**Kick-off: six-wheeled electric load carrier with mesh basket**

Volunteer rescue and civil-protection teams carry supplies by hand where no van can go. They want an unmanned carrier that one person drives by radio. They look after it in station workshops with hand tools, a drill and a welder.

**Work**
- Payload 350 kg. Tow a 2,000 kg trailer on firm tracks, with short pulls through soft ground.
- Drive power 6 kW from a 51.2 V battery supply, to suit the stations' chargers.
- At least 9 km/h on the flat, and 20 km off road per charge, fully loaded.
- Climb and hold on 30 degrees. Turn on the spot.
- Ford 500 mm. Work in rain, mud and frost.

**Size**
- At most 2.2 m long, 1.5 m wide and 1.8 m high with the basket shut. At least 200 mm ground clearance.
- At most 800 kg without load, for the teams' trailers.
- Load space at least 1.5 x 0.5 m, with sides at least 200 mm high. One person loads it from either end.

**Must fit**
- Wheel fixing: five M12 x 1.5 on a 108 mm circle, as on the teams' workshop adaptors.
- The teams' light sign bar at the nose: two straight 42 mm ends, 636 mm apart.
- Above the load, a 200 x 200 mm place for a 10 kg instrument.

**Safety and service**
- The driver sees ahead, behind and over the load.
- A bystander can stop it without radio or software.
- One failed drive must not strand it. A dead carrier can be towed without being opened.
- Battery packs lift out without dismantling the hull.

We plan 60 a year. It is a middle-priced work machine: cost counts, but a breakdown in the field costs the teams more.

We are a vehicle builder with cutting, folding, machining, tube work, welding and painting in house. Suppliers offer castings, forgings, mouldings, extrusions, gears, heat treatment, circuit boards and standard drive parts.

**Design reasoning**

## What the ground asks of each wheel

I size for 1,083 kg: 350 kg of load and 733 kg of carrier. That is 10.6 kN, or 1.77 kN a wheel if all six share it.

| Case | Working | Needed |
|---|---|---|
| Soft ground | 10.6 kN x 0.25 | 2.7 kN |
| Trailer on a track | 3,083 kg x 9.81 x 0.075 | 2.3 kN |
| Trailer in soft ground | 3,083 kg x 9.81 x 0.25 | 7.6 kN, briefly |
| 30 degree slope | 5.3 kN weight + 0.9 kN rolling | 6.2 kN, briefly |
| Turn on the spot | at most grip: 1.77 kN x 0.8 x 0.31 m | 439 Nm a wheel |

## Turning and driving without a weak link

| Choice | Taken | Rejected, and why |
|---|---|---|
| Steering | Sides run at different speeds | Steered wheels: at 30 degrees a tyre swings about 120 mm inward, and only 37 mm is free. The hull would lose over 80 mm a side where the drives sit |
| Drive | Six 1 kW motors | One 3 kW motor and chains per side: one failure leaves a carrier that only circles |
| Motor place | Above the axle, inside | In line with the axle: its 132 mm face would reach down to 244 mm, through the 270 mm belly |
| Hull | 4 mm steel, 31 kg/m² | 6 mm aluminium, 16 kg/m²: lighter, but harder for a station to weld, and steel meets the mass limit |

There is no suspension; soft 25 x 8-12 tyres take the bumps. Axles 660 mm apart leave 40 mm between tyres.

## From 3.2 Nm to the wheel

A bought 20:1 planetary reducer drives a 21-tooth pinion and a 54-tooth wheel, 51.4:1 in all. The spur pair also lifts the motor 94 mm above the axle.

- Rated: 3.2 x 51.4 x 0.9 = 148 Nm a wheel, 2.9 kN for six.
- Peak: three times that, 444 Nm and 8.6 kN. Shared evenly, this covers every case above, the turn on the spot by only 1%.
- Top speed: 4,800 / 51.4 = 93 rpm, or 10.9 km/h.
- Brake: 12 Nm on the motor shaft holds 617 Nm at the wheel. The slope asks 274 Nm. The reducer sees 12 x 20 = 240 Nm against its 260 rated.

Pinion and wheel each run between two ball bearings, so the reducer shaft carries torque only. The axle's hexagon floats in the gear wheel, which keeps wheel shocks out of the teeth's alignment.

## Holding the wheel on

A sideways slide puts 1.4 kN on the ground, 310 mm below the axle. With the wheel's load this bends the 45 mm journal by 552 Nm, about 62 MPa. A 650 Nm kerb shock twists the 36 mm hexagon, the weakest section, to about 75 MPa. Heat-treated 42CrMo4 yields at about 650 MPa, which leaves room for blows on uneven ground, where fewer wheels carry. Fatigue at the journal's 1 mm fillet and the keyway still has to be worked out.

The hub sits on a 1:10 taper. An M12 screw at 120 Nm draws it on with 54 kN. At a friction of 0.12 the taper holds about 790 Nm, with a key as second hold.

Two tapered roller bearings sit in a flanged housing. At the wall the moment reaches 687 Nm, which pulls the hardest-loaded of six M10 screws with 687 / (3 x 0.065) = 3.5 kN. A 10 mm doubler backs the 4 mm wall there.

## A hull that stays dry

The gear cases reach down to 226 mm, so the floor drops to 220 mm along each wall and stands at 270 mm between. Shaft seals, O-rings and bonded washers close the wheel openings. The vent sits at 673 mm.

Basket, arch and fenders bolt to deck eaves outside the walls, so their holes never enter the hull. Three 6 mm aluminium lids close the hatch and form the load floor. With all 350 kg spread on one lid and held by the side coamings, a 3 mm deck beside it would see about 1,717 N x 86 / 576 x 6 / 3² = 171 MPa. The deck is therefore 5 mm thick and sees 171 x 3² / 5² = 62 MPa. What the crossbars carry sits further in and adds to this.

## Loading from either end

The basket is 25 mm square tube with 50 mm mesh. Each gate has two sprung bolts that are drawn 18 mm and turned up into a notch, so one person opens them one after the other. On a 30 degree slope the load presses a gate with 1.7 kN, about 430 N a bolt.

An arch over the rear carries cameras, radio and the instrument shelf. Two 44 mm bores at the nose take the sign bar.

## Pieces at 60 a year

No moulds or dies pay back at this number.

| Pieces | Material | Process and what it asks |
|---|---|---|
| Floor, sides, ends, deck, fenders | S235, 4 mm; deck 5 mm | Laser, some folded; straight bends, welded seams |
| Basket, arch, coaming, frames | S235 hollow section | Sawn; straight lengths, mitred corners |
| Tow and lifting eyes, wheel discs | S355 | Laser; flat |
| Axles | 42CrMo4 | Turned, milled, hardened locally, ground |
| Hubs, bearing housings | C45 | Turned, drilled |
| Pinions, gear wheels | 16MnCr5 | Turned, hobbed, case-hardened, ground |
| Gear cases, covers | 6061-T6 | Milled; both bearing seats in one set-up |
| Lids, trays | 5052-H32 | Laser; trays folded |
| Latch bolts, handles, hinge pins | Stainless 303 | Turned |

Motors, reducers, brakes, bearings, controllers, packs, cameras, tyres and rim barrels are bought.

## Power, leads and stopping

Two 51.2 V, 100 Ah packs stand low between the axles. Each controller has its own 80 A fuse. Power leads run above the trays, signal leads in clamps under the deck, and one 7 mm lead climbs the arch through a gland.

Four stop buttons, two at each end, lie in series with the contactor coil, the brake relay coil and the controllers' enable wire. Any one cuts the drives and closes the brakes without software. A 12 V battery plugged into the tail lifts all six brakes for towing.

## Building and servicing

1. Weld, leak-test and paint the hull; screw on the fenders.
2. Close the gearmotors on the bench, lower them through the hatch, then push the wheel ends in from outside.
3. Fit controllers, packs, trays and leads, then lids, basket, arch, wheels and gates.

For a pack, the lids with their gasket, a crossbar and the tray on the pack come off. The 504 mm wide pack then passes the 530 mm between the crossbar ledges.

## Check against the brief

- **Payload 350 kg:** to be tested. In a 3 mm deck a jolt of 1.4 g would use up the 235 MPa yield; the 5 mm deck sees 62 MPa, for about 10 kg more. The 4 mm wall under the deck takes the same bending, 171 x 3² / 4² = 96 MPa, so the limit is a jolt of 2.4 g. The crossbars' share still has to be worked out and will lower that.
- **Power and supply:** met by rating, 6 x 1 kW at 51.2 V; lasting power depends on the motor heat below. The teams have to say which plug their chargers have.
- **Trailer:** missed so far. There are two tow eyes at the tail but no hitch, so a drawbar to suit them is still needed; its far end depends on the trailers' couplings, which the teams have to name. The pull suffices on tracks, 2.3 of 2.9 kN; soft ground needs a grip of 0.71, but loose earth gives about 0.45. By this sum short pulls there are missed, so a winch or a drawbar that loads the wheels has to be worked out. To be tested.
- **Speed:** met, 10.9 km/h.
- **Range:** 10.24 kWh x 0.9 charge x 0.7 efficiency / 1.06 kN = 22 km. The six brakes and the other 12 V loads draw about 0.23 kW, or 0.9 kWh in four hours. That leaves just under 20 km, a narrow miss by this sum, so slightly larger packs are needed. To be tested.
- **Slope:** motors and brakes have the force, but climbing needs a grip of 6.2 / (10.6 x cos 30°) = 0.68 and holding one of tan 30° = 0.58. Loose earth gives about 0.45, so there both are missed and a winch has to be worked out. On firmer ground the front axle unloads and the rear wheels work near their peak. Each axle's load has to be worked out. To be tested.
- **Turn on the spot:** to be tested. Level ground and an even load ask at most 439 of 444 Nm, a margin that uneven loads or ruts use up. Lower gearing may be needed; the top speed leaves room for it.
- **Fording, rain, mud, frost:** to be tested. The hull displaces about 340 kg at 500 mm and the tyres add to it, so an empty carrier stands lightly.
- **Size:** met, 1,975 x 1,286 x 1,630 mm.
- **Clearance:** 220 mm on unloaded tyres, which may squash by 20 mm at full load: to be tested, and the tyre pressure set to keep 200 mm.
- **Mass:** 685 kg was the target I set myself. The sum of the pieces is about 733 kg, an estimate still under 800; to be weighed.
- **Load space:** met, 1,736 x 646 mm of lids, sides 253 mm above them, gates at both ends.
- **Wheel fixing:** met, five M12 x 1.5 on 108 mm.
- **Instrument:** the 296 x 270 mm shelf has the room, but no holes to fix the instrument yet; they are drilled to suit it. Whether the 2 mm roof plate under two shelf legs bears its 10 kg in jolts is still to be calculated.
- **Sign bar:** fits, but only friction holds it, so a ratchet strap, not in the model yet, must come with the carrier and tie it back to the two tow eyes at the nose. It comes off before the front gate is let down.
- **View:** cameras at nose, tail and arch; to be tested with a full load. Missed with a gate down: it hangs before the camera and lamps at its end. Each gate therefore needs a switch in series with the stop buttons, which keeps the carrier braked while the gate is down; a broken switch will stop it too. Its place is still to be worked out: at the tail only 29 mm lie between coaming and sill, and mud or ice there must not hold the contact closed.
- **Stop:** met with both gates shut. Buttons at the tail alone would leave people near the nose without one, so the nose has two as well, left and right. Missed with a gate down: it hangs over the two buttons at its end, and only the gate's switch will make up for that. Whether a hand gets past a mounted sign bar to the nose buttons is to be tested.
- **Failed drive:** met for a dead motor: five remain, with 2.4 kN rated against 1.06 kN of rolling off road. A failed brake coil leaves one wheel dragging with up to 1.4 kN, which takes the other five close to their rating: to be tested.
- **Towing when dead:** met, through the tail socket: six brakes draw 12.5 A, fused at 15 A.
- **Packs:** met, but each lid has 16 screws, and the packs' trays carry the switchgear and the controls, whose leads come off first.
- **Cost:** not costed.

Motor heat is the other weak spot. At 150 W of loss, the 6 mm pad gap alone costs 150 x 0.006 / (3 x 0.105 x 0.05) = 57 K. The hull's own rise over the air has to be added, and long runs at full power need a test. There is no brake resistor either, so charging stops at 90% to leave room for braking energy.

I have yet to draw the gate switches into the model that follows. They hold up its release.

design.py (build123d, millimetres) builds the pieces and their assembly, and ends with product, the parts list, where each made piece names the folder of its shop programs. Its other words: bodies: what moves as one, the first standing still; joins: how the copies of a body hold; joints: a tree, each at 0 in the pose drawn; stops: copies that meet at the end of a range; couples: gears, screws, belts and cables; rolls: how it runs on the floor; springs: their two ends; cables: drawn only; order: each copy with the way it comes from, and how far; show: about six seconds of the product at work; along: threaded on before the wire is fixed; carries: the load of its use; yearly: how many are made in a year; spec: the ratings, loads, sizes and flows of such a product; drives: what moves each axis; tools: tool points with their payload. Part 1 of 4:

FILE: design.py
"""Six-wheeled electric carrier with mesh basket. x forward, y left, z up; origin on the floor under the middle axle."""

from math import acos, asin, atan2, copysign, cos, degrees, dist, hypot, pi, radians, sin, tan

from build123d import *


# ---------------------------------------------------------------- sizes
FWD, AFT, LEFT, RIGHT, UP, DOWN = (1, 0, 0), (-1, 0, 0), (0, 1, 0), (0, -1, 0), (0, 0, 1), (0, 0, -1)
SIDES, ENDS = (-1, 1), (1, -1)  # right, left; front, rear
CLEAR = {3: 3.4, 5: 5.5, 6: 6.6, 8: 9, 10: 11, 12: 13}
PITCH = {3: 0.5, 5: 0.8, 6: 1, 8: 1.25, 10: 1.5, 12: 1.75}
RIVET_NUT = {5: (7, 10, 1), 6: (9, 13, 2)}  # hole, flange, and the flange's thickness with its seal
CLINCH_D, BONDED_T = 6.4, 1.5
EDGE_BREAK = 0.3  # on the cut edges of plates that a hand meets

# Wheels: 25 x 8-12 tyres on 12 x 6.5 rims
WHEELBASE, WHEEL_Y, AXLE_Z = 660, 540, 310
AXLES = (WHEELBASE, 0, -WHEELBASE)
TYRE_R, LUG_HIGH, LUG_PITCHES = AXLE_Z, 14, 18
BEAD_R, BEAD_Y, RIM_R, WELL_R = 152, 82, 164, 128
RIM_T, DISC_T, STUD_L = 3, 8, 33  # the barrel's wall, the disc's thickness and the stud under its head
DISC_HOLES, DISC_HOLE_R, DISC_HOLE_D = 10, 92, 18
STUDS, STUD_R, STUD_KNURL, WHEEL_TURN = 5, 54, 12.5, -20

# Tub
PLATE, PLATE_R, SHEET, SHEET_R, DECK_T, GASKET = 4, 5, 3, 4, 5, 3
NOSE_X, TAIL_X, TUB_Y = 942, -912, 400
TUB_X, TUB_HALF, WALL_Y = (NOSE_X + TAIL_X) / 2, (NOSE_X - TAIL_X) / 2, TUB_Y - PLATE
KEEL_Z, BELLY_Z, KNUCKLE_Z, DECK_Z, LEAN = 220, 270, 635, 729, 18
EAVE_Z, DECK_Y, BOLT_Y = DECK_Z - DECK_T, 438, 422
KEEL_Y, STEP = 255, 55
BELLY_Y = KEEL_Y - (BELLY_Z - KEEL_Z) / tan(radians(STEP))
FRAME, FRAME_XS = 40, (-530, -130, 130, 530)  # cross frames
FRAME_Z = BELLY_Z + PLATE + FRAME
DOUBLER_T, DOUBLER_W, DOUBLER_SPAN = 10, 200, (-81, 320)
LAMP_Y, LAMP_Z, PANEL_D = 295, 673, 20
SOCKET_Y, SOCKET_Z, SOCKET_X, SOCKET_D = 318, 575, 985, 50
TOW_Y, TOW_DOWN, TOW_T = 245, 338, 12
WEB_W, WEB_T, WEB_L = 60, 6, 105  # a flat bar behind each tow eye
LIFT_XS, LIFT_T = (TUB_X - 405, TUB_X + 405), 8
GUSSET_XS, GUSSET_T = (-780, *FRAME_XS, 780), 6
DRAIN_Y, DRAIN_DOWN, VENT_Y, PLUG_D, PLUG_L, PLUG_BOSS = 325, 415, 150, 12, 12, 20
STOP_Y, RELEASE_Y, STOP_D = 350, 150, 22  # two stop buttons in each end, and the brake release socket in the tail
COVER_Y, COVER_DOWN = 285, (6, 372)
SQUEEZED, GASKET_HOLE = RIVET_NUT[6][2], RIVET_NUT[6][1] + 1  # covers seat on their rivet nuts' flanges, so the gaskets are squeezed by a third
COVER_SCREWS = [(108 * i - 270, -18 - 114 * j) for j in range(4) for i in range(6) if j in (0, 3) or i in (0, 5)]

# Fenders
FENDER_Y, FENDER_W, FENDER_X = 407, 163, 922
FLAP, FLAP_ANGLE, LIP, LIP_ANGLE, LIP_X, LIP_TAPER = 74, 30, 40, 35, 900, 100

# Hatch
HATCH_X, HATCH_Y, LID_PITCH, LID_SPAN, LID_T = 20, 310, 580, 550, 6
LID_RIM, LID_WINDOW, LID_CORNER = 13, 15, 6  # outside the screws; the gasket's width inside them
COAMING_W, COAMING_H, CROSSBAR_W = 40, 25, 60
HATCH_HALF, LID_Z = LID_PITCH + LID_SPAN / 2, DECK_Z + COAMING_H + SQUEEZED
LID_XS = [HATCH_X + k * LID_PITCH for k in (1, 0, -1)]
CROSSBAR_XS, LEDGE_Y, LEDGE_L = [HATCH_X + e * LID_PITCH / 2 for e in ENDS], 277, 25  # the crossbars come off for the batteries
CROSSBAR_SCREWS = [(x, s * LEDGE_Y) for x in CROSSBAR_XS for s in SIDES]
LID_ALONG, LID_ACROSS = (-225, -75, 75, 225), (-255, -85, 85, 255)
LID_SCREWS = [(x, s * HATCH_Y) for x in LID_ALONG for s in SIDES] + [(e * LID_SPAN / 2, y) for y in LID_ACROSS for e in ENDS]

# Basket and gates
TUBE, BASKET_X, BASKET_HALF, BASKET_Y, BASKET_H = 25, 23, 950, 480, 280
FOOT_T, FOOT_HOLES = 6, (-30, 30)  # a foot stands over each cross frame
BASKET_Z = DECK_Z + FOOT_T
BASKET_MID, RAIL_Y, GATE_X = BASKET_Z + BASKET_H / 2, BASKET_Y - TUBE / 2, BASKET_HALF - TUBE / 2
BAY, BAY_H = (2 * BASKET_HALF - 4 * TUBE) / 3, BASKET_H - 2 * TUBE
GATE_BAY, GATE_LIFT, MESH, WIRE = 410, 2, 50, 3
GATE_Y = GATE_BAY + TUBE
KNUCKLE_L, KNUCKLE_BORE, FIXED_D, SWING_D, HINGE_Y, HINGE_PLAY, PIN_D = 50, 8.3, 14, 16, 180, 0.5, 8
HINGE_X, HINGE_Z = BASKET_HALF + SWING_D / 2, BASKET_Z + FIXED_D / 2
PIN_GRIP = 2 * KNUCKLE_L + 3 * HINGE_PLAY
LATCH_Y, LATCH_D, LATCH_L, LATCH_FLOOR, LATCH_BORE, THROW = 367, 14, 85, 7, 8.3, 18
BOLT_D, BOLT_L, BOLT_Z, STEM_Z, STEM_D, SLOT_W = 8, 59, 45, 10, 5, 5.8
PARK_TURN, NOTCH, SLOT_FLOOR = 90, 2, 2.2  # a drawn bolt is turned up into a notch
KNOB_D, KNOB_L, STEM_L, STEM_IN = 16, 14, 17, 3.5
KEEPER_Y, KEEPER_L, KEEPER_BORE = 456, 22, 9
KEEPER_D = LATCH_D + 2 * GATE_LIFT
LATCH_Z = BASKET_Z + BASKET_H + KEEPER_D / 2
SPRING_D, SPRING_WIRE, SPRING_COILS, SPRING_L, SPRING_FREE = 7.5, 0.7, 17, BOLT_Z - LATCH_FLOOR, 46

# Arch and shelf
ARCH_X, ARCH_HALF, ARCH_Y, ARCH_Z, ARCH_CORNER, KNEE_Z, SPLAY = -550, 175, 376 - TUBE / 2, 1557, 97, 995, 25
ARCH_FOOT_T, ARCH_FOOT_HOLES = 6, (-22, 22)
BEAM_Z, LEG_Z = ARCH_Z - TUBE / 2, DECK_Z + ARCH_FOOT_T
SHOULDER_Z = BEAM_Z - ARCH_CORNER
ARCH_FEET = [ARCH_X + e * round(ARCH_HALF + (KNEE_Z - LEG_Z) * tan(radians(SPLAY))) for e in ENDS]
RUNG_Z, RUNG_H, LOW_RUNG_Z, RUNG_L, RUNG_HOLES = 1332, 35, 1155, 2 * ARCH_HALF - TUBE, (-92, -59, 0, 54)
ROOF_T, ROOF_Y = 2, 262
ROOF_Z = ARCH_Z + ROOF_T
SHELF_TUBE, SHELF_Z, SHELF_HALF, SHELF_YS = 20, 1625, 140, (-366, -110)
SHELF_Y, SHELF_W, SHELF_HOLES = sum(SHELF_YS) / 2, SHELF_YS[1] - SHELF_YS[0] + SHELF_TUBE, (-80, 0, 80)
DOMES, PENDANT, DRIVE_CAMERA, RADIO_AT = [(-440, 0), (-660, 0)], (-448, 230), (-410, -165), (-570, -197)
GNSS_AT, GNSS_HOLES, GNSS_LEAD_H, LENS_H = (-645, 190), (-15, 15), 6, 19
DOME_HOLES, PENDANT_HOLES, CAMERA_HOLES = (-25, 25), (-12, 12), (-10, 10)
HEAD_AT, HEAD_HOLES, AERIAL_X = (-545, -ARCH_Y - TUBE / 2 - 25, LOW_RUNG_Z + 6), (-20, 20), -177
COAX_D, TRUNK_D, CLIP_ZS = 6, 7, (1040, 1240, 1400)
TIE_W, TIE_T, RUNG_TIE_X, POST_TIE_ZS, CORNER_TIES = 4.8, 1.2, -420, (1540, 1590), (8, 26)
EAVE_HOLES = sorted({e * x for e in ENDS for x in [690, *(f + h for f in FRAME_XS for h in FOOT_HOLES), *(f + h for f in ARCH_FEET for h in ARCH_FOOT_HOLES)]})

# Fittings in the deck, between the legs of the arch
FITTING_Y, BEACON_X, ISOLATOR_X, GLAND_X, MODULE_X = 364, -705, -440, -340, -340
BEACON_BASE, FITTING_D, FITTING_HOLES, FITTING_DEEP = 58, 40, (-29, 29), 53

# Wheel drive; its stations are distances from the vehicle's middle plane
PILOT_D, PILOT_L, FLANGE_D, FLANGE_T, BOLT_R, HOUSING_D, HOUSING_L = 100, 21, 160, 14, 65, 96, 90
ORING_BORE, ORING_CORD, GROOVE_W, GROOVE_DEEP = 146, 3, 4, 2.4
GROOVE_R = (ORING_BORE + ORING_CORD) / 2
BEARING_BORE, BEARING_D, BEARING_W, BEARING_GAP, BEARING_R, CUP_SHOULDER = 45, 75, 20, 46, 1, 67  # tapered rollers 32009 X
NUT_D, NUT_W, NUT_PITCH, TAB_T, TAB_W, TAB_R = 65, 10, 1.5, 1.25, 6, 20  # lock nut KM 9 and tab washer MB 9
SEAL_BORE, SEAL_D, SEAL_W = 55, 80, 8
INNER_S = 410
OUTER_S, NUT_S = INNER_S + BEARING_GAP, INNER_S - BEARING_W
SEAL_S, HUB_S = OUTER_S + BEARING_W + 3, TUB_Y + HOUSING_L + 2
HUB_NECK, NECK_D, HUB_T, HUB_D, BOSS_D, HUB_L, HUB_BORE_L = 4, 86, 12, 140, 58, 82, 74
TAPER_D, TAPER, TAPER_L, TAPER_R, END_TAP = 45, 1 / 10, HUB_BORE_L - 2, 3, 28  # the hub's seat, after DIN 1448
DISC_S = HUB_S + HUB_NECK + HUB_T
WASHER_D, WASHER_T, WEDGE_T = 46, 8, 2.5
MODULE, GEAR_TEETH, PINION_TEETH, BACKLASH, REDUCTION = 2.5, 54, 21, 0.12, 20
CENTRES = MODULE * (GEAR_TEETH + PINION_TEETH) / 2
GEAR_BALLS, PINION_BALLS, FLOAT = (55, 80, 13), (40, 62, 12), 0.3  # bore, outside and width of 61911 and 61908; their end play in the case
GEAR_W, PINION_W, PINION_BORE, JOURNAL_FILLET, HEX_CORNER = 30, 32, 25, 0.6, 1
CASE_R, POCKET_R, CASE_H, POCKET_H, CASE_COVER_T = 84, 72, 59, 34, 20
CASE_S = WALL_Y - DOUBLER_T - CASE_H
GEAR_S, GEAR_L = CASE_S - GEAR_BALLS[2], POCKET_H + 2 * GEAR_BALLS[2]
PINION_S, PINION_L = CASE_S - PINION_BALLS[2], POCKET_H + 2 * PINION_BALLS[2]
HEX, HEX_PLAY, HEX_L, HEX_BLANK, CENTRE_D = 36, 0.1, 54, 41, 8  # the axle's end floats in the gear wheel
AXLE_S = GEAR_S + GEAR_L + 2 - HEX_L
AXLE_L = HUB_S + TAPER_L - AXLE_S
KEY_W, KEY_H, KEY_L, KEY_DEEP, KEY_CORNER = 12, 8, 56, 5, 0.5  # DIN 6885 for a 45 taper
KEY_Z, KEY_FLOOR = AXLE_L - TAPER_L / 2, (TAPER_D - TAPER * TAPER_L / 2) / 2 - KEY_DEEP
HUB_KEYWAY = KEY_FLOOR + KEY_H + 0.3
SMALL_KEY, SMALL_KEY_DEEP, PINION_KEYWAY = (8, 7, 40), 4, PINION_BORE / 2 + 3.3  # DIN 6885 for a 25 shaft
REDUCER_S, REDUCER_D, REDUCER_L, ADAPTER_T = CASE_S - CASE_COVER_T, 115, 148, 18
REDUCER_PILOT, REDUCER_PILOT_L, REDUCER_BOLT_R, REDUCER_TAP, OUTPUT_Z, OUTPUT_L = 80, 4, 50, 18, 5, 50  # the round output face of size 120 planetary reducers
SEAT_DEEP, RECESS_H, RELIEF_H = REDUCER_PILOT_L + 0.5, PILOT_L - PLATE - DOUBLER_T + 1.5, 1.5
SINK_D, COUNTERBORE_D, COUNTERBORE_H = 13.5, 18, 10.5
MOTOR_S, MOTOR_D, MOTOR_L = REDUCER_S - REDUCER_L, 130, 100
MOTOR_FLANGE_T, MOTOR_PILOT, MOTOR_BOLT_R = 14, 110, 72.5  # the square face of size 130 motors
BRAKE_S, BRAKE_D, BRAKE_L, BRAKE_BOLT_R = MOTOR_S - MOTOR_L, 105, 43, 45  # brake size 08
SADDLE_S, SADDLE_W, SADDLE_L, PAD_W, PAD_T, PAD_GAP = 70, 100, 50, 96, 8, 6
CRADLE_R, SADDLE_FOOT = MOTOR_D / 2 + PAD_GAP, AXLE_Z + CENTRES - BELLY_Z - PLATE
SADDLE_TOP = round((CRADLE_R ** 2 - (PAD_W / 2) ** 2) ** 0.5)  # foot and top lie so far under the motor's axis
LAND_R = (CASE_R + POCKET_R) / 2
CASE_SCREWS = [(s * LAND_R * cos(radians(a)), y + LAND_R * sin(radians(a))) for a, y in ((-20, 0), (0, CENTRES / 2), (20, CENTRES)) for s in SIDES] + [(0, -LAND_R), (0, CENTRES + LAND_R)]
CASE_DOWELS, WALL_DOWELS = [(LAND_R, 10), (-LAND_R, CENTRES - 10)], [(s * 58, 130) for s in SIDES]
DOWEL_D, DOWEL_L, DOWEL_OUT, DOWEL_PRESS, DOWEL_HOLE = 6, 16, 7, 0.02, 6.5
CONTROLLER_UP, CONTROLLER_HOLES = 252, [(x, y) for x in (-80, 80) for y in (-50, 50)]

# Batteries, trays and what they carry
BATTERY_X, BATTERY, BATTERY_Y, BATTERY_HOLES, BATTERY_FLANGE, RAIL_T = 330, (440, 420, 200), 238, (-140, 140), 4, 10
BATTERY_Z = FRAME_Z + RAIL_T
TRAY_Z, TRAY_Y, TRAY_FOOT_Y = BATTERY_Z + BATTERY[2] + 15, BATTERY[1] / 2 + 7, 252
GUIDE_D, GUIDE_L, GRIP_X = 8, 24, 130  # a pin in each rail locates pack and tray; the packs' handles
STUB, EAR_R, BOSS_H = 10, 8, 10
LANE_Z = AXLE_Z + CONTROLLER_UP + 28
BUS_Z, CROSSING_Z, HOLDER_WALL, HELD = LANE_Z + 70, EAVE_Z - 24, 1.5, 5.5  # HELD: from a clamp's back to the middle of its cables
SIGNAL_Z, SIGNAL_YS, CLAMP_Y, CLAMP_XS = EAVE_Z - HELD, (302, 309, 316, 324), 313, (-660, -440, -200, -20, 220, 500, 680)
TRAY_CLAMP_Y, TRAY_CLAMP_XS, BRAKE_CLAMP_XS, BRAKE_LANES = 162, (160, 460), (-280, -140), (89, 96, 103, 110)
RELAY_AT = (-460, 85)
BOARD_X, BOARD, BOARD_Z = 205, (110, 160, 1.6), TRAY_Z - SHEET + 12
BOARD_HOLES = [(x, y) for x in (-48, 48) for y in (-75, 75)] + [(-30, 0), (30, 0)]
BOARD_PLUGS = {"supply": (-45, 0), "stop": (-45, -60), "coil": (-45, -44), "right beacon": (-45, -31), "rear right lamp": (-45, -18), "rear left lamp": (-45, 18), "left beacon": (-45, 31),
               "brake relay": (-45, 56), "nose stop": (15, -60), "right bus": (45, -60), "computer": (45, -40), "front right lamp": (45, -20), "switch": (45, 0), "front left lamp": (45, 20), "left bus": (45, 60)}
BLOCK_Y, BLOCK_LANE = 177, LANE_Z - TRAY_Z
UNITS = {  # size, places on the tray or the arch's roof, the hole in one of the two ears
    "Main fuse": ((90, 40, 40), [(-475, -30)], (53, 0)),
    "Contactor": ((66, 66, 58), [(-300, -40)], (0, 41)),
    "Fuse block": ((120, 70, 66), [(-330, s * BLOCK_Y) for s in SIDES], (78, 0)),
    "Converter": ((90, 130, 45), [(-180, 0)], (0, 73)),
    "Brake relay": ((90, 70, 40), [RELAY_AT], (0, 43)),
    "Computer": ((130, 100, 50), [(440, -75)], (73, 0)),
    "Switch": ((70, 110, 30), [(470, 75)], (43, 0)),
    "Radio": ((180, 130, 38), [RADIO_AT], (98, 0)),
}
PLUGS = {  # root, direction and diameter of each terminal or socket, in its piece's coordinates
    "Main fuse": {"in": ((-28, 0, 40), UP, 17), "charge": ((0, 0, 40), UP, 11), "out": ((28, 0, 40), UP, 17)},
    "Contactor": {"in": ((-15, 0, 58), UP, 17), "out": ((15, 0, 58), UP, 17), "tap": ((32, 0, 21), FWD, 8), "coil": ((-32, 0, 21), AFT, 8)},
    "Fuse block": {**{n: ((30 * k - 45, 0, 66), UP, 17) for k, n in enumerate(("minus", "minus link", "plus link", "plus"))},
                   **{f"fore {k}": ((60, 15 * k - 22.5, BLOCK_LANE), FWD, 11) for k in range(4)},
                   **{f"aft {k}": ((-60, 15 * k - 7.5, BLOCK_LANE), AFT, 11) for k in range(2)},
                   "right": ((0, -35, 21), RIGHT, 11), "left": ((0, 35, 21), LEFT, 11)},
    "Converter": {"plus": ((-45, -40, 21), AFT, 8), "minus": ((-45, 40, 21), AFT, 8), "brakes": ((-45, 20, 21), AFT, 10), "out": ((45, 0, 21), FWD, 10)},
    "Brake relay": {"supply": ((45, -20, 21), FWD, 10), "release": ((-45, -20, 21), AFT, 10), "coil": ((0, -15, 40), UP, 8),
                    **{wheel: ((45 * way[0], BRAKE_LANES[k] - RELAY_AT[1], HELD), way, 6.5) for wheel, k, way in (
                        ("middle right", 0, FWD), ("middle left", 1, FWD), ("front right", 2, FWD), ("front left", 3, FWD), ("rear right", 0, AFT), ("rear left", 3, AFT))}},
    "Computer": {"power": ((-65, 35, 25), AFT, 10), "net": ((0, 50, 25), LEFT, 10)},
    "Switch": {"power": ((-35, -40, 15), AFT, 8), **{n: ((0, 20 * k - 40, 30), UP, 12) for k, n in enumerate(("arch", "computer", "nose", "tail", "module"))}},
    "Radio": {"drive": ((90, 32, LENS_H), FWD, 9), "gnss": ((GNSS_AT[0] - RADIO_AT[0], 65, GNSS_LEAD_H), LEFT, 8),
              **{n: ((30 * k - 75, -65, 19), RIGHT, 11) for k, n in enumerate(("rear dome", "pendant", "front dome", "head", "trunk"))}},
    "Battery": {"plus": ((220, 30, 171), FWD, 20), "minus": ((220, -30, 171), FWD, 20), "bus": ((220, 0, 171), FWD, 10),
                "plus link": ((-220, 0, 186), AFT, 20), "minus link": ((-220, 0, 160), AFT, 20), "bus link": ((-220, 0, 139), AFT, 10)},
    "Controller": {"plus": ((25, 28, -50), DOWN, 12), "minus": ((-25, 28, -50), DOWN, 12), "phases": ((0, -37, -50), DOWN, 20), "sensors": ((-35, -37, -50), DOWN, 10),
                   "bus a": ((55, 60, -41), LEFT, 10), "bus b": ((-55, 60, -41), LEFT, 10)},
    "Motor stator": {"phases": ((0, 64, -39), LEFT, 20), "sensors": ((0, 64, -79), LEFT, 10)},
    "Brake body": {"coil": ((0, 51, -26), LEFT, 9)},
    "Dome camera": {"net": ((0, -44, -12), RIGHT, 9)},
    "Pendant camera": {"net": ((0, -23, -12), RIGHT, 9)},
    "Drive camera": {"net": ((-25, 0, LENS_H), AFT, 9)},
    "Radio head": {"feed": ((58, 0, 0), FWD, 11)},
    "Isolator body": {"in": ((-10, 0, -FITTING_DEEP), DOWN, 17), "out": ((10, 0, -FITTING_DEEP), DOWN, 17)},
    "Charge socket": {"plus": ((-10, 0, -FITTING_DEEP), DOWN, 11), "minus": ((10, 0, -FITTING_DEEP), DOWN, 11)},
    "Module socket": {"net": ((0, 0, -25), DOWN, 12)},
    "GNSS aerial": {"lead": ((0, -31, GNSS_LEAD_H), RIGHT, 8)},
    "Stop button base": {"lead": ((0, 5, -30), DOWN, 8), "link": ((0, -5, -30), DOWN, 8)},
    **{name: {"lead": ((0, 0, -30), DOWN, 9)} for name in ("Lamp bezel", "Camera bezel", "Beacon base", "Release socket")},
}

# Cargo: sizes and places of what lies in the basket
CARGO_Z = LID_Z + LID_T
CARTON, TALL_CARTON, FLAT_CARTON, CASE_OF_TOOLS = (460, 370, 333), (110, 350, 360), (350, 460, 140), (500, 400, 220)


# ---------------------------------------------------------------- sketches and shapes that several pieces share
def outline(points, plane=Plane.XY):
    """A closed sketch through corners (x, y) or (x, y, radius)."""
    with BuildSketch(plane) as sketch:
        Polygon(*[p[:2] for p in points], align=None)
        for x, y, *radius in points:
            if radius:
                fillet(sketch.vertices().sort_by_distance((x, y, 0))[0], radius[0])
    return sketch.sketch


def bent(line, t, r, plane):
    """The section of a sheet t thick that lies to the left of line, with bends of inside radius r."""
    line = [Vector(*p) for p in line]
    normals = [(b - a).normalized().rotate(Axis.Z, 90) for a, b in zip(line, line[1:])]
    near, far = [], []
    for p, m, n in zip(line, normals[:1] + normals, normals + normals[-1:]):
        q, turn = p + (m + n) * (t / (1 + m.dot(n))), m.cross(n).Z
        radii = [(), ()] if abs(turn) < 1e-9 else [(r + t,), (r,)] if turn > 0 else [(r,), (r + t,)]
        near.append((p.X, p.Y, *radii[0]))
        far.append((q.X, q.Y, *radii[1]))
    return outline(near + far[::-1], plane)


def chamfered(points):
    """Corners (r, z), with each (r, z, size) replaced by the two ends of its chamfer."""
    result = []
    for before, (r, z, *size), after in zip(points[-1:] + points[:-1], points, points[1:] + points[:1]):
        for q in (before[:2], after[:2]) if size else [None]:
            f = size[0] / dist(q, (r, z)) if size else 0
            result.append((r + (q[0] - r) * f, z + (q[1] - z) * f) if size else (r, z))
    return result


def half_section(points):
    return outline(chamfered(points), Plane.XZ)


def turned(points):
    with BuildPart() as part:
        revolve(half_section(points), Axis.Z)
    return part.part


def sleeve(bore, d, length, chamfer_size=0.5):
    """Half section of a plain bush, all edges broken."""
    return [(bore / 2, 0, chamfer_size), (d / 2, 0, chamfer_size), (d / 2, length, chamfer_size), (bore / 2, length, chamfer_size)]


def circles(d, spots, plane=Plane.XY):
    with BuildSketch(plane) as sketch:
        with Locations(*spots):
            Circle(d / 2)
    return sketch.sketch


def ring_of(count, radius, start=0):
    return [(radius * cos(radians(start + 360 * k / count)), radius * sin(radians(start + 360 * k / count))) for k in range(count)]


def both_ways(half):
    """The corners of an outline's right half, followed by their mirror images."""
    return half + [(-x, *rest) for x, *rest in half[::-1]]


def dressed(blank, lies_open):
    """A large plate with the edges broken all round each skin that lies open, as told by its normal."""
    with BuildPart() as part:
        add(blank)
        edges = [edge for face in part.faces() if lies_open(face.normal_at()) for edge in face.outer_wire().edges()]
        chamfer([edge for edge in edges if edges.count(edge) == 1], EDGE_BREAK)
    return part.part


def level(z):
    return Plane.XY.offset(z)


def hexagon(across, z=0):
    with BuildSketch(level(z)) as sketch:
        RegularPolygon(across / 2, 6, major_radius=False)
    return sketch.sketch


def stubs(name):
    """The terminals and sockets of a bought unit."""
    with BuildPart() as part:
        for root, way, d in PLUGS[name].values():
            extrude(circles(d, [(0, 0)], Plane(Vector(root) - Vector(way) * 2, z_dir=way)), STUB + 2)
    return part.part


# ---------------------------------------------------------------- sawn pieces
def stock(length, w, h=None, wall=2, start=(0, 0), end=(0, 0), nuts=(), seats=(), bolts=()):
    """A length of hollow section along x. start, end: mitre and bevel; nuts: (x, y, thread) of the rivet nuts in its top wall;
    seats: where an M5 screw passes the top wall and bears on the bottom one; bolts: where one passes both."""
    return dict(length=length, w=w, h=h or w, wall=wall, r=wall + 1, start=start, end=end, nuts=nuts, seats=seats, bolts=bolts)


ACCESS_D = 10
MITRED, HALF_MITRED = dict(start=(-45, 0), end=(45, 0)), dict(start=(-22.5, 0), end=(22.5, 0))
SAWN = {
    "Cross tube": stock(2 * WALL_Y, FRAME),
    "Rib": stock(EAVE_Z - FRAME_Z, FRAME),
    "Coaming side": stock(2 * HATCH_HALF, COAMING_W, COAMING_H, 3, **MITRED, nuts=[(x - HATCH_X + a, 0, 6) for x in LID_XS for a in LID_ALONG]),
    "Coaming end": stock(2 * HATCH_Y, COAMING_W, COAMING_H, 3, **MITRED, nuts=[(a, 0, 6) for a in LID_ACROSS]),
    "Crossbar": stock(2 * HATCH_Y - COAMING_W - 1, CROSSBAR_W, COAMING_H, 3, nuts=[(a, s * (LID_PITCH - LID_SPAN) / 2, 6) for a in LID_ACROSS for s in SIDES], seats=[s * LEDGE_Y for s in SIDES]),
    "Side rail": stock(2 * GATE_X, TUBE, **MITRED),
    "Gate rail": stock(2 * GATE_Y, TUBE, **MITRED),
    "End post": stock(BASKET_H - TUBE, TUBE, **MITRED),
    "Middle post": stock(BAY_H, TUBE),
    "Arch beam": stock(2 * (ARCH_Y - ARCH_CORNER), TUBE, **HALF_MITRED),
    "Arch corner": stock(hypot(ARCH_CORNER, ARCH_CORNER), TUBE, **HALF_MITRED),
    "Arch upright A": stock(SHOULDER_Z - KNEE_Z, TUBE, start=(0, SPLAY / 2), end=(22.5, 0)),
    "Arch upright B": stock(SHOULDER_Z - KNEE_Z, TUBE, start=(0, -SPLAY / 2), end=(22.5, 0)),
    "Arch leg": stock((KNEE_Z - LEG_Z) / cos(radians(SPLAY)), TUBE, start=(-SPLAY, 0), end=(-SPLAY / 2, 0)),
    "Rung": stock(RUNG_L, RUNG_H, TUBE),
    "Shelf rung": stock(RUNG_L, RUNG_H, TUBE, nuts=[(x, 0, 5) for x in RUNG_HOLES]),
    "Radio rung": stock(RUNG_L, TUBE, seats=[HEAD_AT[0] - ARCH_X + x for x in HEAD_HOLES]),
    "Shelf post": stock(SHELF_Z - SHELF_TUBE - RUNG_Z - RUNG_H / 2, SHELF_TUBE),
    "Shelf stub": stock(SHELF_Z - SHELF_TUBE - ROOF_Z, SHELF_TUBE),
    "Shelf arm": stock(SHELF_W, SHELF_TUBE, bolts=SHELF_HOLES),
    "Shelf tie": stock(2 * SHELF_HALF - SHELF_TUBE, SHELF_TUBE),
}


def sawn(length, w, h, wall, r, start, end, nuts, seats, bolts):
    with BuildPart() as part:
        with BuildSketch(Plane.YZ):
            RectangleRounded(w, h, r)
            RectangleRounded(w - 2 * wall, h - 2 * wall, r - wall, mode=Mode.SUBTRACT)
        extrude(amount=length / 2 + w, both=True)
        for way, (mitre, bevel) in ((-1, start), (1, end)):
            split(bisect_by=Plane((way * length / 2, 0, 0), z_dir=Vector(1, -tan(radians(mitre)), -tan(radians(bevel))) * -way))
        for x, y, d in nuts:
            extrude(circles(RIVET_NUT[d][0], [(x, y)]), h, mode=Mode.SUBTRACT)
        for x in seats:
            extrude(circles(ACCESS_D, [(x, 0)]), h, mode=Mode.SUBTRACT)
            extrude(circles(CLEAR[5], [(x, 0)]), -h, mode=Mode.SUBTRACT)
        for x in bolts:
            extrude(circles(CLEAR[5], [(x, 0)]), h, both=True, mode=Mode.SUBTRACT)
    return part.part


def make_cross_tube():
    return sawn(**SAWN["Cross tube"])


def make_rib():
    return sawn(**SAWN["Rib"])


def make_coaming_side():
    return sawn(**SAWN["Coaming side"])


def make_coaming_end():
    return sawn(**SAWN["Coaming end"])


def make_crossbar():
    return sawn(**SAWN["Crossbar"])


def make_side_rail():
    return sawn(**SAWN["Side rail"])


def make_gate_rail():
    return sawn(**SAWN["Gate rail"])


def make_end_post():
    return sawn(**SAWN["End post"])


def make_middle_post():
    return sawn(**SAWN["Middle post"])


def make_arch_beam():
    return sawn(**SAWN["Arch beam"])


def make_arch_corner():
    return sawn(**SAWN["Arch corner"])


def make_arch_upright_a():
    return sawn(**SAWN["Arch upright A"])


def make_arch_upright_b():
    return sawn(**SAWN["Arch upright B"])


def make_arch_leg():
    return sawn(**SAWN["Arch leg"])


def make_rung():
    return sawn(**SAWN["Rung"])


def make_shelf_rung():
    return sawn(**SAWN["Shelf rung"])


def make_radio_rung():
    return sawn(**SAWN["Radio rung"])


def make_shelf_post():
    return sawn(**SAWN["Shelf post"])


def make_shelf_stub():
    return sawn(**SAWN["Shelf stub"])


def make_shelf_arm():
    return sawn(**SAWN["Shelf arm"])


def make_shelf_tie():
    return sawn(**SAWN["Shelf tie"])


SOCKET_ROOT, SOCKET_WALL = NOSE_X - (KNUCKLE_Z - SOCKET_Z) * tan(radians(LEAN)), 3


def make_nose_tube():
    with BuildPart() as part:
        with BuildSketch(Plane.YZ.offset(SOCKET_X - SOCKET_ROOT)):
            Circle(SOCKET_D / 2)
            Circle(SOCKET_D / 2 - SOCKET_WALL, mode=Mode.SUBTRACT)
        extrude(amount=SOCKET_ROOT - SOCKET_X - SOCKET_D)
        split(bisect_by=Plane((0, 0, 0), z_dir=(1, -tan(radians(LEAN)), 0)))
    return part.part


def make_battery_rail():
    with BuildPart() as part:
        Box(BATTERY[0], FRAME, RAIL_T)
        with Locations(*[(x, 0) for x in BATTERY_HOLES]):
            Hole(8 / 2)
        Hole((GUIDE_D - DOWEL_PRESS) / 2)
    return part.part


# ---------------------------------------------------------------- tub
SLOPE = Plane((0, 0, 0), x_dir=LEFT, z_dir=(cos(radians(LEAN)), 0, -sin(radians(LEAN))))  # outer face of an end plate, from its knuckle
HOUSING_BOLTS = ring_of(6, BOLT_R)


def inside_half(z):
    """Half the tub's inside length at height z, below the knuckle."""
    return TUB_HALF - (KNUCKLE_Z - z) * tan(radians(LEAN)) - PLATE / cos(radians(LEAN))


def down_slope(z):
    """How far down the slope an end plate's inner face is at height z."""
    return (KNUCKLE_Z - z + PLATE * sin(radians(LEAN))) / cos(radians(LEAN))


def make_floor():
    """The middle stands high for ground clearance; a channel along each wall holds the gear cases. All its cut edges lie in the tub's seams."""
    rise = 1 - cos(radians(STEP))
    low, high = inside_half(KEEL_Z), inside_half(BELLY_Z - PLATE_R * rise)
    slant = Plane((0, KEEL_Y, KEEL_Z), x_dir=FWD, z_dir=(0, -sin(radians(STEP)), -cos(radians(STEP))))
    first = (PLATE_R + PLATE) * tan(radians(STEP / 2))
    last = (BELLY_Z - KEEL_Z) / sin(radians(STEP)) - PLATE_R * tan(radians(STEP / 2))
    with BuildPart() as part:
        extrude(bent([(0, BELLY_Z), (BELLY_Y, BELLY_Z), (KEEL_Y, KEEL_Z), (WALL_Y, KEEL_Z)], PLATE, PLATE_R, Plane.YZ), high, both=True)
        for e in ENDS:
            extrude(outline([(e * low, -200), (e * low, first), (e * high, last), (e * (high + 5), last), (e * (high + 5), -200)], slant), 200, both=True, mode=Mode.SUBTRACT)
        mirror(about=Plane.XZ)
    return part.part


def side_blank():
    """Its origin lies on the middle axle."""
    knuckle = KNUCKLE_Z + PLATE * tan(radians(LEAN / 2))
    half = [(inside_half(KEEL_Z), KEEL_Z), (TUB_HALF - PLATE, knuckle, PLATE_R + 15), (TUB_HALF - PLATE, EAVE_Z)]
    with BuildPart() as part:
        extrude(outline([(x + TUB_X, z - AXLE_Z, *r) for x, z, *r in both_ways(half)]), PLATE)
        with Locations(*[(x, 0) for x in AXLES]):
            Hole(PILOT_D / 2 + 0.2)
            with Locations(*HOUSING_BOLTS):
                Hole(CLEAR[10] / 2)
    return part.part


def make_tub_side():
    return dressed(side_blank(), lambda way: abs(way.Z) > 0.7)


def make_doubler():
    """Its holes are wider than the wall's, which alone pilots the housing. Two small ones take the gear case's dowels."""
    low, high = DOUBLER_SPAN
    with BuildPart() as part:
        extrude(outline(both_ways([(DOUBLER_W / 2, low, 40), (DOUBLER_W / 2, high, 10)])), DOUBLER_T)
        Hole(PILOT_D / 2 + 0.75)
        with Locations(*HOUSING_BOLTS):
            Hole(CLEAR[10] / 2 + 0.5)
        with Locations(*[(x, y + CONTROLLER_UP) for x, y in CONTROLLER_HOLES]):
            Hole(6 / 2)
        with Locations(*WALL_DOWELS):
            Hole(DOWEL_HOLE / 2)
    return part.part


def end_plate():
    """An upright strip with three fittings over a leaning plate, notched to the floor."""
    keel, belly = down_slope(KEEL_Z), down_slope(BELLY_Z)
    line = [(-keel * sin(radians(LEAN)), -keel * cos(radians(LEAN))), (0, 0), (0, EAVE_Z - KNUCKLE_Z)]
    with BuildPart() as part:
        extrude(bent(line, PLATE, PLATE_R, Plane.XZ), TUB_Y, both=True)
        extrude(outline(both_ways([(KEEL_Y, -keel), (BELLY_Y, -belly, PLATE_R)]), SLOPE), -PLATE, mode=Mode.SUBTRACT)
        extrude(circles(PANEL_D + 0.5, [(k * LAMP_Y, LAMP_Z - KNUCKLE_Z) for k in (-1, 0, 1)], Plane.YZ), -PLATE, mode=Mode.SUBTRACT)
    return part.part


def nose_opening(plane=Plane.XY):
    return outline(both_ways([(245, -42, 15), (245, -270, 15), (205, -270, 15), (205, -338, 15)]), plane)


def nose_blank():
    with BuildPart() as part:
        add(end_plate())
        extrude(nose_opening(SLOPE), -PLATE, mode=Mode.SUBTRACT)
        extrude(circles(RIVET_NUT[6][0], COVER_SCREWS, SLOPE), -PLATE, mode=Mode.SUBTRACT)
        extrude(circles(STOP_D + 0.5, [(s * STOP_Y, LAMP_Z - KNUCKLE_Z) for s in SIDES], Plane.YZ), -PLATE, mode=Mode.SUBTRACT)
    return part.part


def make_nose_plate():
    return dressed(nose_blank(), lambda way: way.X > 0.7)


def tail_blank():
    with BuildPart() as part:
        add(end_plate())
        extrude(circles(PLUG_BOSS + 0.3, [(s * DRAIN_Y, -DRAIN_DOWN) for s in SIDES], SLOPE), -PLATE, mode=Mode.SUBTRACT)
        extrude(circles(PLUG_BOSS + 0.3, [(VENT_Y, LAMP_Z - KNUCKLE_Z)], Plane.YZ), -PLATE, mode=Mode.SUBTRACT)
        extrude(circles(STOP_D + 0.5, [(y, LAMP_Z - KNUCKLE_Z) for y in (-STOP_Y, -RELEASE_Y, STOP_Y)], Plane.YZ), -PLATE, mode=Mode.SUBTRACT)
    return part.part


def make_tail_plate():
    return dressed(tail_blank(), lambda way: way.X > 0.7)


def cover_outline():
    """Slotted to pass the tow eyes and their welds."""
    top, bottom = COVER_DOWN
    outer, inner, head = TOW_Y + 13, TOW_Y - 13, 44 - TOW_DOWN
    return outline(both_ways([(COVER_Y, -top, 8), (COVER_Y, -bottom, 8), (outer, -bottom), (outer, head, 6), (inner, head, 6), (inner, -bottom)]))


def make_nose_cover():
    with BuildPart() as part:
        extrude(cover_outline(), SHEET)
        extrude(circles(CLEAR[6], COVER_SCREWS), SHEET, mode=Mode.SUBTRACT)
    return part.part


def make_nose_gasket():
    with BuildPart() as part:
        extrude(cover_outline(), GASKET)
        extrude(nose_opening(), GASKET, mode=Mode.SUBTRACT)
        extrude(circles(GASKET_HOLE, COVER_SCREWS), GASKET, mode=Mode.SUBTRACT)
    return part.part


FLANGED = [(ISOLATOR_X, -FITTING_Y), (ISOLATOR_X, FITTING_Y), (MODULE_X, FITTING_Y)]
FITTING_SCREWS = [(x + h, y) for x, y in FLANGED for h in FITTING_HOLES]
DECK_NUTS = FITTING_SCREWS + CROSSBAR_SCREWS


def make_deck():
    """Its origin lies over the middle axle. Fenders, basket and arch bolt to its eaves, outside the sealed tub."""
    with BuildPart() as part:
        with BuildSketch():
            with Locations((TUB_X, 0)):
                RectangleRounded(2 * TUB_HALF, 2 * DECK_Y, 5)
            with Locations((HATCH_X, 0)):
                RectangleRounded(2 * HATCH_HALF - COAMING_W, 2 * HATCH_Y - COAMING_W, 3, mode=Mode.SUBTRACT)
            with Locations(*[(x, s * (HATCH_Y - COAMING_W / 2)) for x in CROSSBAR_XS for s in SIDES]):
                RectangleRounded(CROSSBAR_W, 2 * LEDGE_L, 5)
        extrude(amount=DECK_T)
        for d, spots in ((CLEAR[8], [(x, s * BOLT_Y) for x in EAVE_HOLES for s in SIDES]), (FITTING_D + 1, FLANGED), (CLINCH_D, DECK_NUTS),
                         (STOP_D + 0.5, [(BEACON_X, s * FITTING_Y) for s in SIDES]), (16.5, [(GLAND_X, -FITTING_Y)])):
            extrude(circles(d, spots), DECK_T, mode=Mode.SUBTRACT)
    return part.part


FLAP_TIP = (FENDER_X + FLAP * cos(radians(FLAP_ANGLE)), -FLAP * sin(radians(FLAP_ANGLE)))


def fender_blank():
    """Flat over the tyres, with both ends and a tapered outer lip turned down. Origin: its top face at the inner edge."""
    root = FENDER_W + 3
    lip = Plane((0, root, 0), x_dir=FWD, z_dir=(0, sin(radians(LIP_ANGLE)), cos(radians(LIP_ANGLE))))
    edge = (root + LIP * cos(radians(LIP_ANGLE)), -LIP * sin(radians(LIP_ANGLE)))
    with BuildPart() as part:
        extrude(bent(both_ways([FLAP_TIP, (FENDER_X, 0)]), PLATE, PLATE_R, Plane.XZ), FENDER_W, dir=LEFT)
        fillet([e for e in part.edges() if abs(e.length - PLATE) < 1e-6], 12)
        extrude(bent([edge, (root, 0), (FENDER_W - 10, 0)], PLATE, PLATE_R, Plane.YZ), LIP_X, both=True)
        for e in ENDS:
            extrude(outline([(e * LIP_X, 6), (e * LIP_X, LIP), (e * (LIP_X - LIP_TAPER), LIP)], lip), -PLATE, mode=Mode.SUBTRACT)
        extrude(circles(CLEAR[8], [(x, BOLT_Y - FENDER_Y) for x in EAVE_HOLES]), -PLATE, mode=Mode.SUBTRACT)
    return part.part


def make_fender():
    return dressed(fender_blank(), lambda way: abs(way.Z) > 0.7)


def make_gusset():
    """Welded under the fender, which is offered up to the eave with it; its heel bears on the wall."""
    with BuildPart() as part:
        extrude(outline([(0, 0), (0, -32), (12, -32), (130, -8, 3), (130, 0)]), GUSSET_T)
    return part.part


WEB_Z = KEEL_Z + (KEEL_Y - TOW_Y) * tan(radians(STEP)) + PLATE / cos(radians(STEP))


def web_cuts(hand):
    """Mitre and bevel at the foot, which stands on the floor's flank, and at the top."""
    return (-LEAN, hand * round(degrees(atan2(tan(radians(STEP)), cos(radians(LEAN)))), 1)), (-45, 0)


def tow_web(hand):
    """It leads a tow eye's pull from the end plate into the floor."""
    with BuildPart() as part:
        Box(4 * WEB_L, WEB_W, WEB_T)
        for way, x, (mitre, bevel) in zip((-1, 1), (0, WEB_L), web_cuts(hand)):
            split(bisect_by=Plane((x, 0, 0), z_dir=Vector(1, -tan(radians(mitre)), -tan(radians(bevel))) * -way))
    return part.part


def make_tow_web_a():
    return tow_web(-1)


def make_tow_web_b():
    return tow_web(1)


def eye(base, height, radius, bore, t):
    with BuildPart() as part:
        with BuildSketch():
            Polygon((-base / 2, 0), (base / 2, 0), (base / 2 - 6, height), (6 - base / 2, height), align=None)
            with Locations((0, height)):
                Circle(radius)
                Circle(bore / 2, mode=Mode.SUBTRACT)
        extrude(amount=t)
    return part.part


def make_tow_eye():
    return eye(70, 43, 38, 50, TOW_T)


def make_lifting_eye():
    return eye(50, 33, 29, 36, LIFT_T)


def lid_blank():
    with BuildPart() as part:
        with BuildSketch():
            RectangleRounded(LID_SPAN + 2 * LID_RIM, 2 * (HATCH_Y + LID_RIM), LID_CORNER)
        extrude(amount=LID_T)
    return part.part


def make_deck_lid():
    """Its screws lie flush, so that cargo slides over them."""
    with BuildPart() as part:
        add(lid_blank())
        with Locations(*[(x, y, LID_T) for x, y in LID_SCREWS]):
            CounterSinkHole(CLEAR[6] / 2, SINK_D / 2, counter_sink_angle=90)
    return part.part


def make_lid_gasket():
    """One piece under all three lids, so that it also covers the crossbars' ends and screws."""
    with BuildPart() as part:
        with BuildSketch():
            RectangleRounded(2 * (HATCH_HALF + LID_RIM), 2 * (HATCH_Y + LID_RIM), LID_CORNER)
            with GridLocations(LID_PITCH, 1, len(LID_XS), 1):
                RectangleRounded(LID_SPAN - 2 * LID_WINDOW, 2 * (HATCH_Y - LID_WINDOW), LID_CORNER, mode=Mode.SUBTRACT)
                with Locations(*LID_SCREWS):
                    Circle(GASKET_HOLE / 2, mode=Mode.SUBTRACT)
        extrude(amount=GASKET)
    return part.part


# ---------------------------------------------------------------- wheel drive
# In each of these pieces z points outboard and y up; keys lie toward +x.
HOUSING = [(BEARING_D / 2 - 0.01, -PILOT_L, 1), (PILOT_D / 2 - 0.025, -PILOT_L, 1), (PILOT_D / 2 - 0.025, 0), (FLANGE_D / 2, 0, 0.5), (FLANGE_D / 2, FLANGE_T, 1),
           (HOUSING_D / 2, FLANGE_T, 4), (HOUSING_D / 2, HOUSING_L, 1), (SEAL_D / 2, HOUSING_L, 1), (SEAL_D / 2, SEAL_S - TUB_Y), (BEARING_D / 2 - 0.01, SEAL_S - TUB_Y, 0.5),
           (BEARING_D / 2 - 0.01, OUTER_S - TUB_Y), (CUP_SHOULDER / 2, OUTER_S - TUB_Y), (CUP_SHOULDER / 2, INNER_S - TUB_Y), (BEARING_D / 2 - 0.01, INNER_S - TUB_Y)]
THREAD_Z, RUN_OUT_D, RUN_OUT_W, JOURNAL_R = NUT_S - AXLE_S, 42.6, 3, BEARING_BORE / 2 + 0.005
TAPER_Z, COLLAR_Z = HUB_S - AXLE_S, (OUTER_S + BEARING_W - AXLE_S, HUB_S - AXLE_S - TAPER_R - 1)
AXLE = [(0, 0), (HEX_BLANK / 2, 0, 3), (HEX_BLANK / 2, HEX_L), (BEARING_BORE / 2, HEX_L, 1), (BEARING_BORE / 2, THREAD_Z), (RUN_OUT_D / 2, THREAD_Z), (RUN_OUT_D / 2, THREAD_Z + RUN_OUT_W),
        (JOURNAL_R, THREAD_Z + RUN_OUT_W), (JOURNAL_R, COLLAR_Z[0]), (SEAL_BORE / 2, COLLAR_Z[0], 1), (SEAL_BORE / 2, COLLAR_Z[1], 1), (TAPER_D / 2, COLLAR_Z[1]), (TAPER_D / 2, TAPER_Z),
        ((TAPER_D - TAPER * TAPER_L) / 2, AXLE_L, 1), (0, AXLE_L)]
AXLE_FILLETS = {(JOURNAL_R, COLLAR_Z[0]): BEARING_R, (TAPER_D / 2, COLLAR_Z[1]): TAPER_R}
TAB_SLOT = (HEX_L + 7, 24, TAB_W + 0.2, TAB_R - 0.2)  # middle, length, width and floor
HUB = [(TAPER_D / 2, 0, 1), (NECK_D / 2, 0, 1), (NECK_D / 2, HUB_NECK), (HUB_D / 2, HUB_NECK, 1), (HUB_D / 2, HUB_NECK + HUB_T, 1), (BOSS_D / 2, HUB_NECK + HUB_T),
       (BOSS_D / 2, HUB_L, 1.5), (WASHER_D / 2 + 1, HUB_L, 0.5), (WASHER_D / 2 + 1, HUB_BORE_L), ((TAPER_D - TAPER * HUB_BORE_L) / 2, HUB_BORE_L, 0.5)]
END_WASHER = sleeve(CLEAR[12], WASHER_D, WASHER_T)
GEAR_TIP, PINION_TIP = MODULE * (GEAR_TEETH + 2) / 2, MODULE * (PINION_TEETH + 2) / 2
REDUCER_BOLTS, MOTOR_BOLTS, BRAKE_BOLTS = ring_of(4, REDUCER_BOLT_R, 45), ring_of(4, MOTOR_BOLT_R, 45), ring_of(3, BRAKE_BOLT_R, 30)
CASE_TAP, DOWEL_DEEP, SEAT_PLAY, SHOULDER = 18, 10, 0.01, 2.5
BALL_SEATS = [(0, GEAR_BALLS), (CENTRES, PINION_BALLS)]

def gear_blank(bore, tip, width, balls):
    """Teeth between two journals; their ends are chamfered to slide into mesh."""
    journal, shoulder, seat = balls[0] / 2 + 0.005, balls[0] / 2 + 2, balls[2]
    half = [(bore / 2, 0, 1), (journal, 0, 1), (journal, seat), (shoulder, seat), (shoulder, seat + (POCKET_H - width) / 2), (tip, seat + (POCKET_H - width) / 2, 1)]
    return half + [(r, POCKET_H + 2 * seat - z, *size) for r, z, *size in half[::-1]]


GEAR_BLANK, PINION_BLANK = gear_blank(HEX - 0.1, GEAR_TIP, GEAR_W, GEAR_BALLS), gear_blank(PINION_BORE, PINION_TIP, PINION_W, PINION_BALLS)
GEAR_FILLETS = (2, 4, 7, 9)  # the inside corners of a blank
HEX_BORE = [(x, y, HEX_CORNER) for x, y in ring_of(6, HEX / 2 / cos(radians(30)), 30)]


def round_corners(part, radii):
    """Fillets the circular edges at the corners (r, z) of a turned piece."""
    for corner, radius in radii.items():
        fillet([e for e in part.edges().filter_by(GeomType.CIRCLE) if dist((e.radius, e.arc_center.Z), corner) < 1e-3], radius)


def keyway(width, reach):
    return outline([(0, -width / 2), (reach, -width / 2, KEY_CORNER), (reach, width / 2, KEY_CORNER), (0, width / 2)])


def teeth(count):
    """Involute teeth of 20 degrees, the first centred on +x."""
    # The hob leaves a fillet at each root, which is drawn as a corner
    pitch = MODULE * count / 2
    base, root, tip = pitch * cos(radians(20)), pitch - 1.25 * MODULE, pitch + MODULE
    involute = lambda r: tan(acos(min(base / r, 1))) - acos(min(base / r, 1))
    half = lambda r: (pi * MODULE / 2 - BACKLASH) / (2 * pitch) + involute(pitch) - involute(r)
    radii = [max(base, root) + (tip - max(base, root)) * f for f in (0, 0.15, 0.4, 0.7, 1)]
    at = lambda r, s, k=0: (r * cos(2 * pi * k / count + s * half(r)), r * sin(2 * pi * k / count + s * half(r)))
    with BuildLine() as tooth:
        for s in SIDES:
            Spline(*[at(r, s) for r in radii])
            if root < base:
                Line(at(root, s), at(base, s))
        RadiusArc(at(tip, -1), at(tip, 1), -tip)
        RadiusArc(at(root, 1), at(root, -1, 1), -root)
    return Face(Wire([edge.rotate(Axis.Z, 360 * k / count) for k in range(count) for edge in tooth.edges()]))


def stadium(radius, z=0):
    """Round the axle and the pinion."""
    with BuildSketch(level(z)) as sketch:
        SlotCenterPoint((0, CENTRES / 2), (0, 0), 2 * radius)
    return sketch.sketch


def make_bearing_housing():
    with BuildPart() as part:
        revolve(half_section(HOUSING), Axis.Z)
        with BuildSketch():
            Circle(GROOVE_R + GROOVE_W / 2)
            Circle(GROOVE_R - GROOVE_W / 2, mode=Mode.SUBTRACT)
        extrude(amount=GROOVE_DEEP, mode=Mode.SUBTRACT)
        extrude(circles(CLEAR[10], HOUSING_BOLTS), FLANGE_T, mode=Mode.SUBTRACT)
    return part.part


def make_axle():
    """A hexagon for the gear wheel, a thread for the nut that sets the bearings, and a taper for the hub; both shoulders of the collar are rounded."""
    middle, length, width, floor = TAB_SLOT
    with BuildPart() as part:
        revolve(half_section(AXLE), Axis.Z)
        round_corners(part, AXLE_FILLETS)
        with BuildSketch():
            Circle(BEARING_BORE / 2)
            RegularPolygon((HEX - HEX_PLAY) / 2, 6, major_radius=False, rotation=30, mode=Mode.SUBTRACT)
        extrude(amount=HEX_L, mode=Mode.SUBTRACT)
        Cone(CENTRE_D / 2, 0, CENTRE_D / 2 / tan(radians(30)), align=(Align.CENTER, Align.CENTER, Align.MIN), mode=Mode.SUBTRACT)
        extrude(circles(12, [(0, 0)], level(AXLE_L)), -END_TAP, mode=Mode.SUBTRACT)
        for x, z, size in ((floor, middle, (length, width)), (KEY_FLOOR, KEY_Z, (KEY_L, KEY_W))):
            with BuildSketch(Plane.YZ.offset(x)):
                with Locations((0, z)):
                    SlotOverall(*size, rotation=90)
            extrude(amount=KEY_H, mode=Mode.SUBTRACT)
    return part.part


def make_hub():
    """Drawn onto the axle's taper, which carries 790 Nm by friction; the key is its second hold."""
    with BuildPart() as part:
        revolve(half_section(HUB), Axis.Z)
        extrude(keyway(KEY_W, HUB_KEYWAY), HUB_L, mode=Mode.SUBTRACT)
        extrude(circles(STUD_KNURL, ring_of(STUDS, STUD_R, WHEEL_TURN), level(HUB_NECK)), HUB_T, mode=Mode.SUBTRACT)
    return part.part


def make_end_washer():
    return turned(END_WASHER)


def make_gear_wheel():
    with BuildPart() as part:
        revolve(half_section(GEAR_BLANK), Axis.Z)
        round_corners(part, {GEAR_BLANK[k]: JOURNAL_FILLET for k in GEAR_FILLETS})
        extrude(teeth(GEAR_TEETH), GEAR_L, dir=UP, mode=Mode.INTERSECT)
        extrude(outline(HEX_BORE), GEAR_L, dir=UP, mode=Mode.SUBTRACT)
    return part.part


def make_pinion():
    """It runs between two bearings of its own, so the reducer's shaft carries torque only."""
    with BuildPart() as part:
        revolve(half_section(PINION_BLANK), Axis.Z)
        round_corners(part, {PINION_BLANK[k]: JOURNAL_FILLET for k in GEAR_FILLETS})
        extrude(teeth(PINION_TEETH), PINION_L, dir=UP, mode=Mode.INTERSECT)
        extrude(keyway(SMALL_KEY[0], PINION_KEYWAY), PINION_L, mode=Mode.SUBTRACT)
    return part.part


def make_gear_case():
    """Closed on the bench, with grease inside and liquid sealant on its joint. It hangs on two dowels until the housing's pilot centres it; six screws clamp the wall between the two."""
    with BuildPart() as part:
        extrude(stadium(CASE_R), CASE_H)
        extrude(stadium(POCKET_R), POCKET_H, mode=Mode.SUBTRACT)
        for y, (_, d, width) in BALL_SEATS:
            extrude(circles(d + SEAT_PLAY, [(0, y)], level(POCKET_H)), width, mode=Mode.SUBTRACT)
            extrude(circles(d - 2 * SHOULDER, [(0, y)], level(POCKET_H)), width + RELIEF_H if y else CASE_H, mode=Mode.SUBTRACT)
        extrude(circles(PILOT_D, [(0, 0)], level(CASE_H)), -RECESS_H, mode=Mode.SUBTRACT)
        chamfer(part.faces().sort_by(Axis.Z)[-1].inner_wires().edges(), 0.5)
        extrude(circles(10, HOUSING_BOLTS, level(POCKET_H)), CASE_H, mode=Mode.SUBTRACT)
        extrude(circles(6, CASE_SCREWS), CASE_TAP, mode=Mode.SUBTRACT)
        extrude(circles(DOWEL_D - DOWEL_PRESS, CASE_DOWELS), DOWEL_DEEP, mode=Mode.SUBTRACT)
        extrude(circles(DOWEL_D - DOWEL_PRESS, WALL_DOWELS, level(CASE_H)), -DOWEL_DEEP, mode=Mode.SUBTRACT)
    return part.part


def make_case_cover():
    with BuildPart() as part:
        extrude(stadium(CASE_R), CASE_COVER_T)
        for y, (_, d, width) in BALL_SEATS:
            extrude(circles(d + SEAT_PLAY, [(0, y)], level(CASE_COVER_T)), -width - FLOAT, mode=Mode.SUBTRACT)
            extrude(circles(d - 2 * SHOULDER, [(0, y)], level(CASE_COVER_T)), -CASE_COVER_T if y else -width - RELIEF_H, mode=Mode.SUBTRACT)
        extrude(circles(REDUCER_PILOT, [(0, CENTRES)]), SEAT_DEEP, mode=Mode.SUBTRACT)
        with Locations(*[(x, y + CENTRES, CASE_COVER_T) for x, y in REDUCER_BOLTS]):
            CounterBoreHole(CLEAR[10] / 2, COUNTERBORE_D / 2, COUNTERBORE_H)
        with Locations(*CASE_SCREWS):
            Hole(CLEAR[6] / 2)
        with Locations(*CASE_DOWELS):
            Hole(DOWEL_D / 2 + 0.015)
    return part.part


def make_motor_saddle():
    """It leads the motor's heat into the belly plate, to which it is bonded with heat-conducting epoxy. Origin on the motor's axis."""
    with BuildPart() as part:
        extrude(outline(both_ways([(SADDLE_W / 2, -SADDLE_FOOT), (SADDLE_W / 2, -SADDLE_TOP)])), SADDLE_L, dir=UP)
        Hole(CRADLE_R)
    return part.part


def make_wheel_disc():
    with BuildPart() as part:
        with BuildSketch():
            Circle(WELL_R - RIM_T - 0.2)
            Circle(BOSS_D / 2 + 0.3, mode=Mode.SUBTRACT)
            with PolarLocations(STUD_R, STUDS, WHEEL_TURN):
                Circle(CLEAR[12] / 2, mode=Mode.SUBTRACT)
            with PolarLocations(DISC_HOLE_R, DISC_HOLES, WHEEL_TURN):
                Circle(DISC_HOLE_D / 2, mode=Mode.SUBTRACT)
        extrude(amount=DISC_T)
    return part.part


# ---------------------------------------------------------------- basket, gates and arch: plates and turned pieces
FIXED_KNUCKLE, GATE_KNUCKLE = sleeve(KNUCKLE_BORE, FIXED_D, KNUCKLE_L), sleeve(KNUCKLE_BORE, SWING_D, KNUCKLE_L)
KEEPER = sleeve(KEEPER_BORE, KEEPER_D, KEEPER_L, 1)
CLIP_D, CLIP_W, CLIP_T, PIN_END = 6, 0.8, 0.7, 3  # grooves for DIN 6799 6
PIN_TIP = [(PIN_D / 2, 0), (CLIP_D / 2, 0), (CLIP_D / 2, -CLIP_W), (PIN_D / 2, -CLIP_W), (PIN_D / 2, -PIN_END, 0.5), (0, -PIN_END)]
HINGE_PIN = PIN_TIP[::-1] + [(r, PIN_GRIP - z, *size) for r, z, *size in PIN_TIP]
LATCH_BARREL = [(0, 0), (LATCH_D / 2, 0, 1), (LATCH_D / 2, LATCH_L, 0.5), (LATCH_BORE / 2, LATCH_L, 0.5), (LATCH_BORE / 2, LATCH_FLOOR), (0, LATCH_FLOOR)]
LATCH_BOLT = [(0, 0), (BOLT_D / 2, 0, 0.5), (BOLT_D / 2, BOLT_L, 2), (0, BOLT_L)]
LATCH_HANDLE = [(0, 0), (STEM_D / 2 + 0.015, 0, 0.5), (STEM_D / 2 + 0.015, STEM_L), (KNOB_D / 2, STEM_L, 2), (KNOB_D / 2, STEM_L + KNOB_L, 3), (0, STEM_L + KNOB_L)]
PARK_Z = BOLT_Z + STEM_Z - THROW
BEND_Z = PARK_Z + (SLOT_W - STEM_D) / 2  # where the barrel's slot turns upward
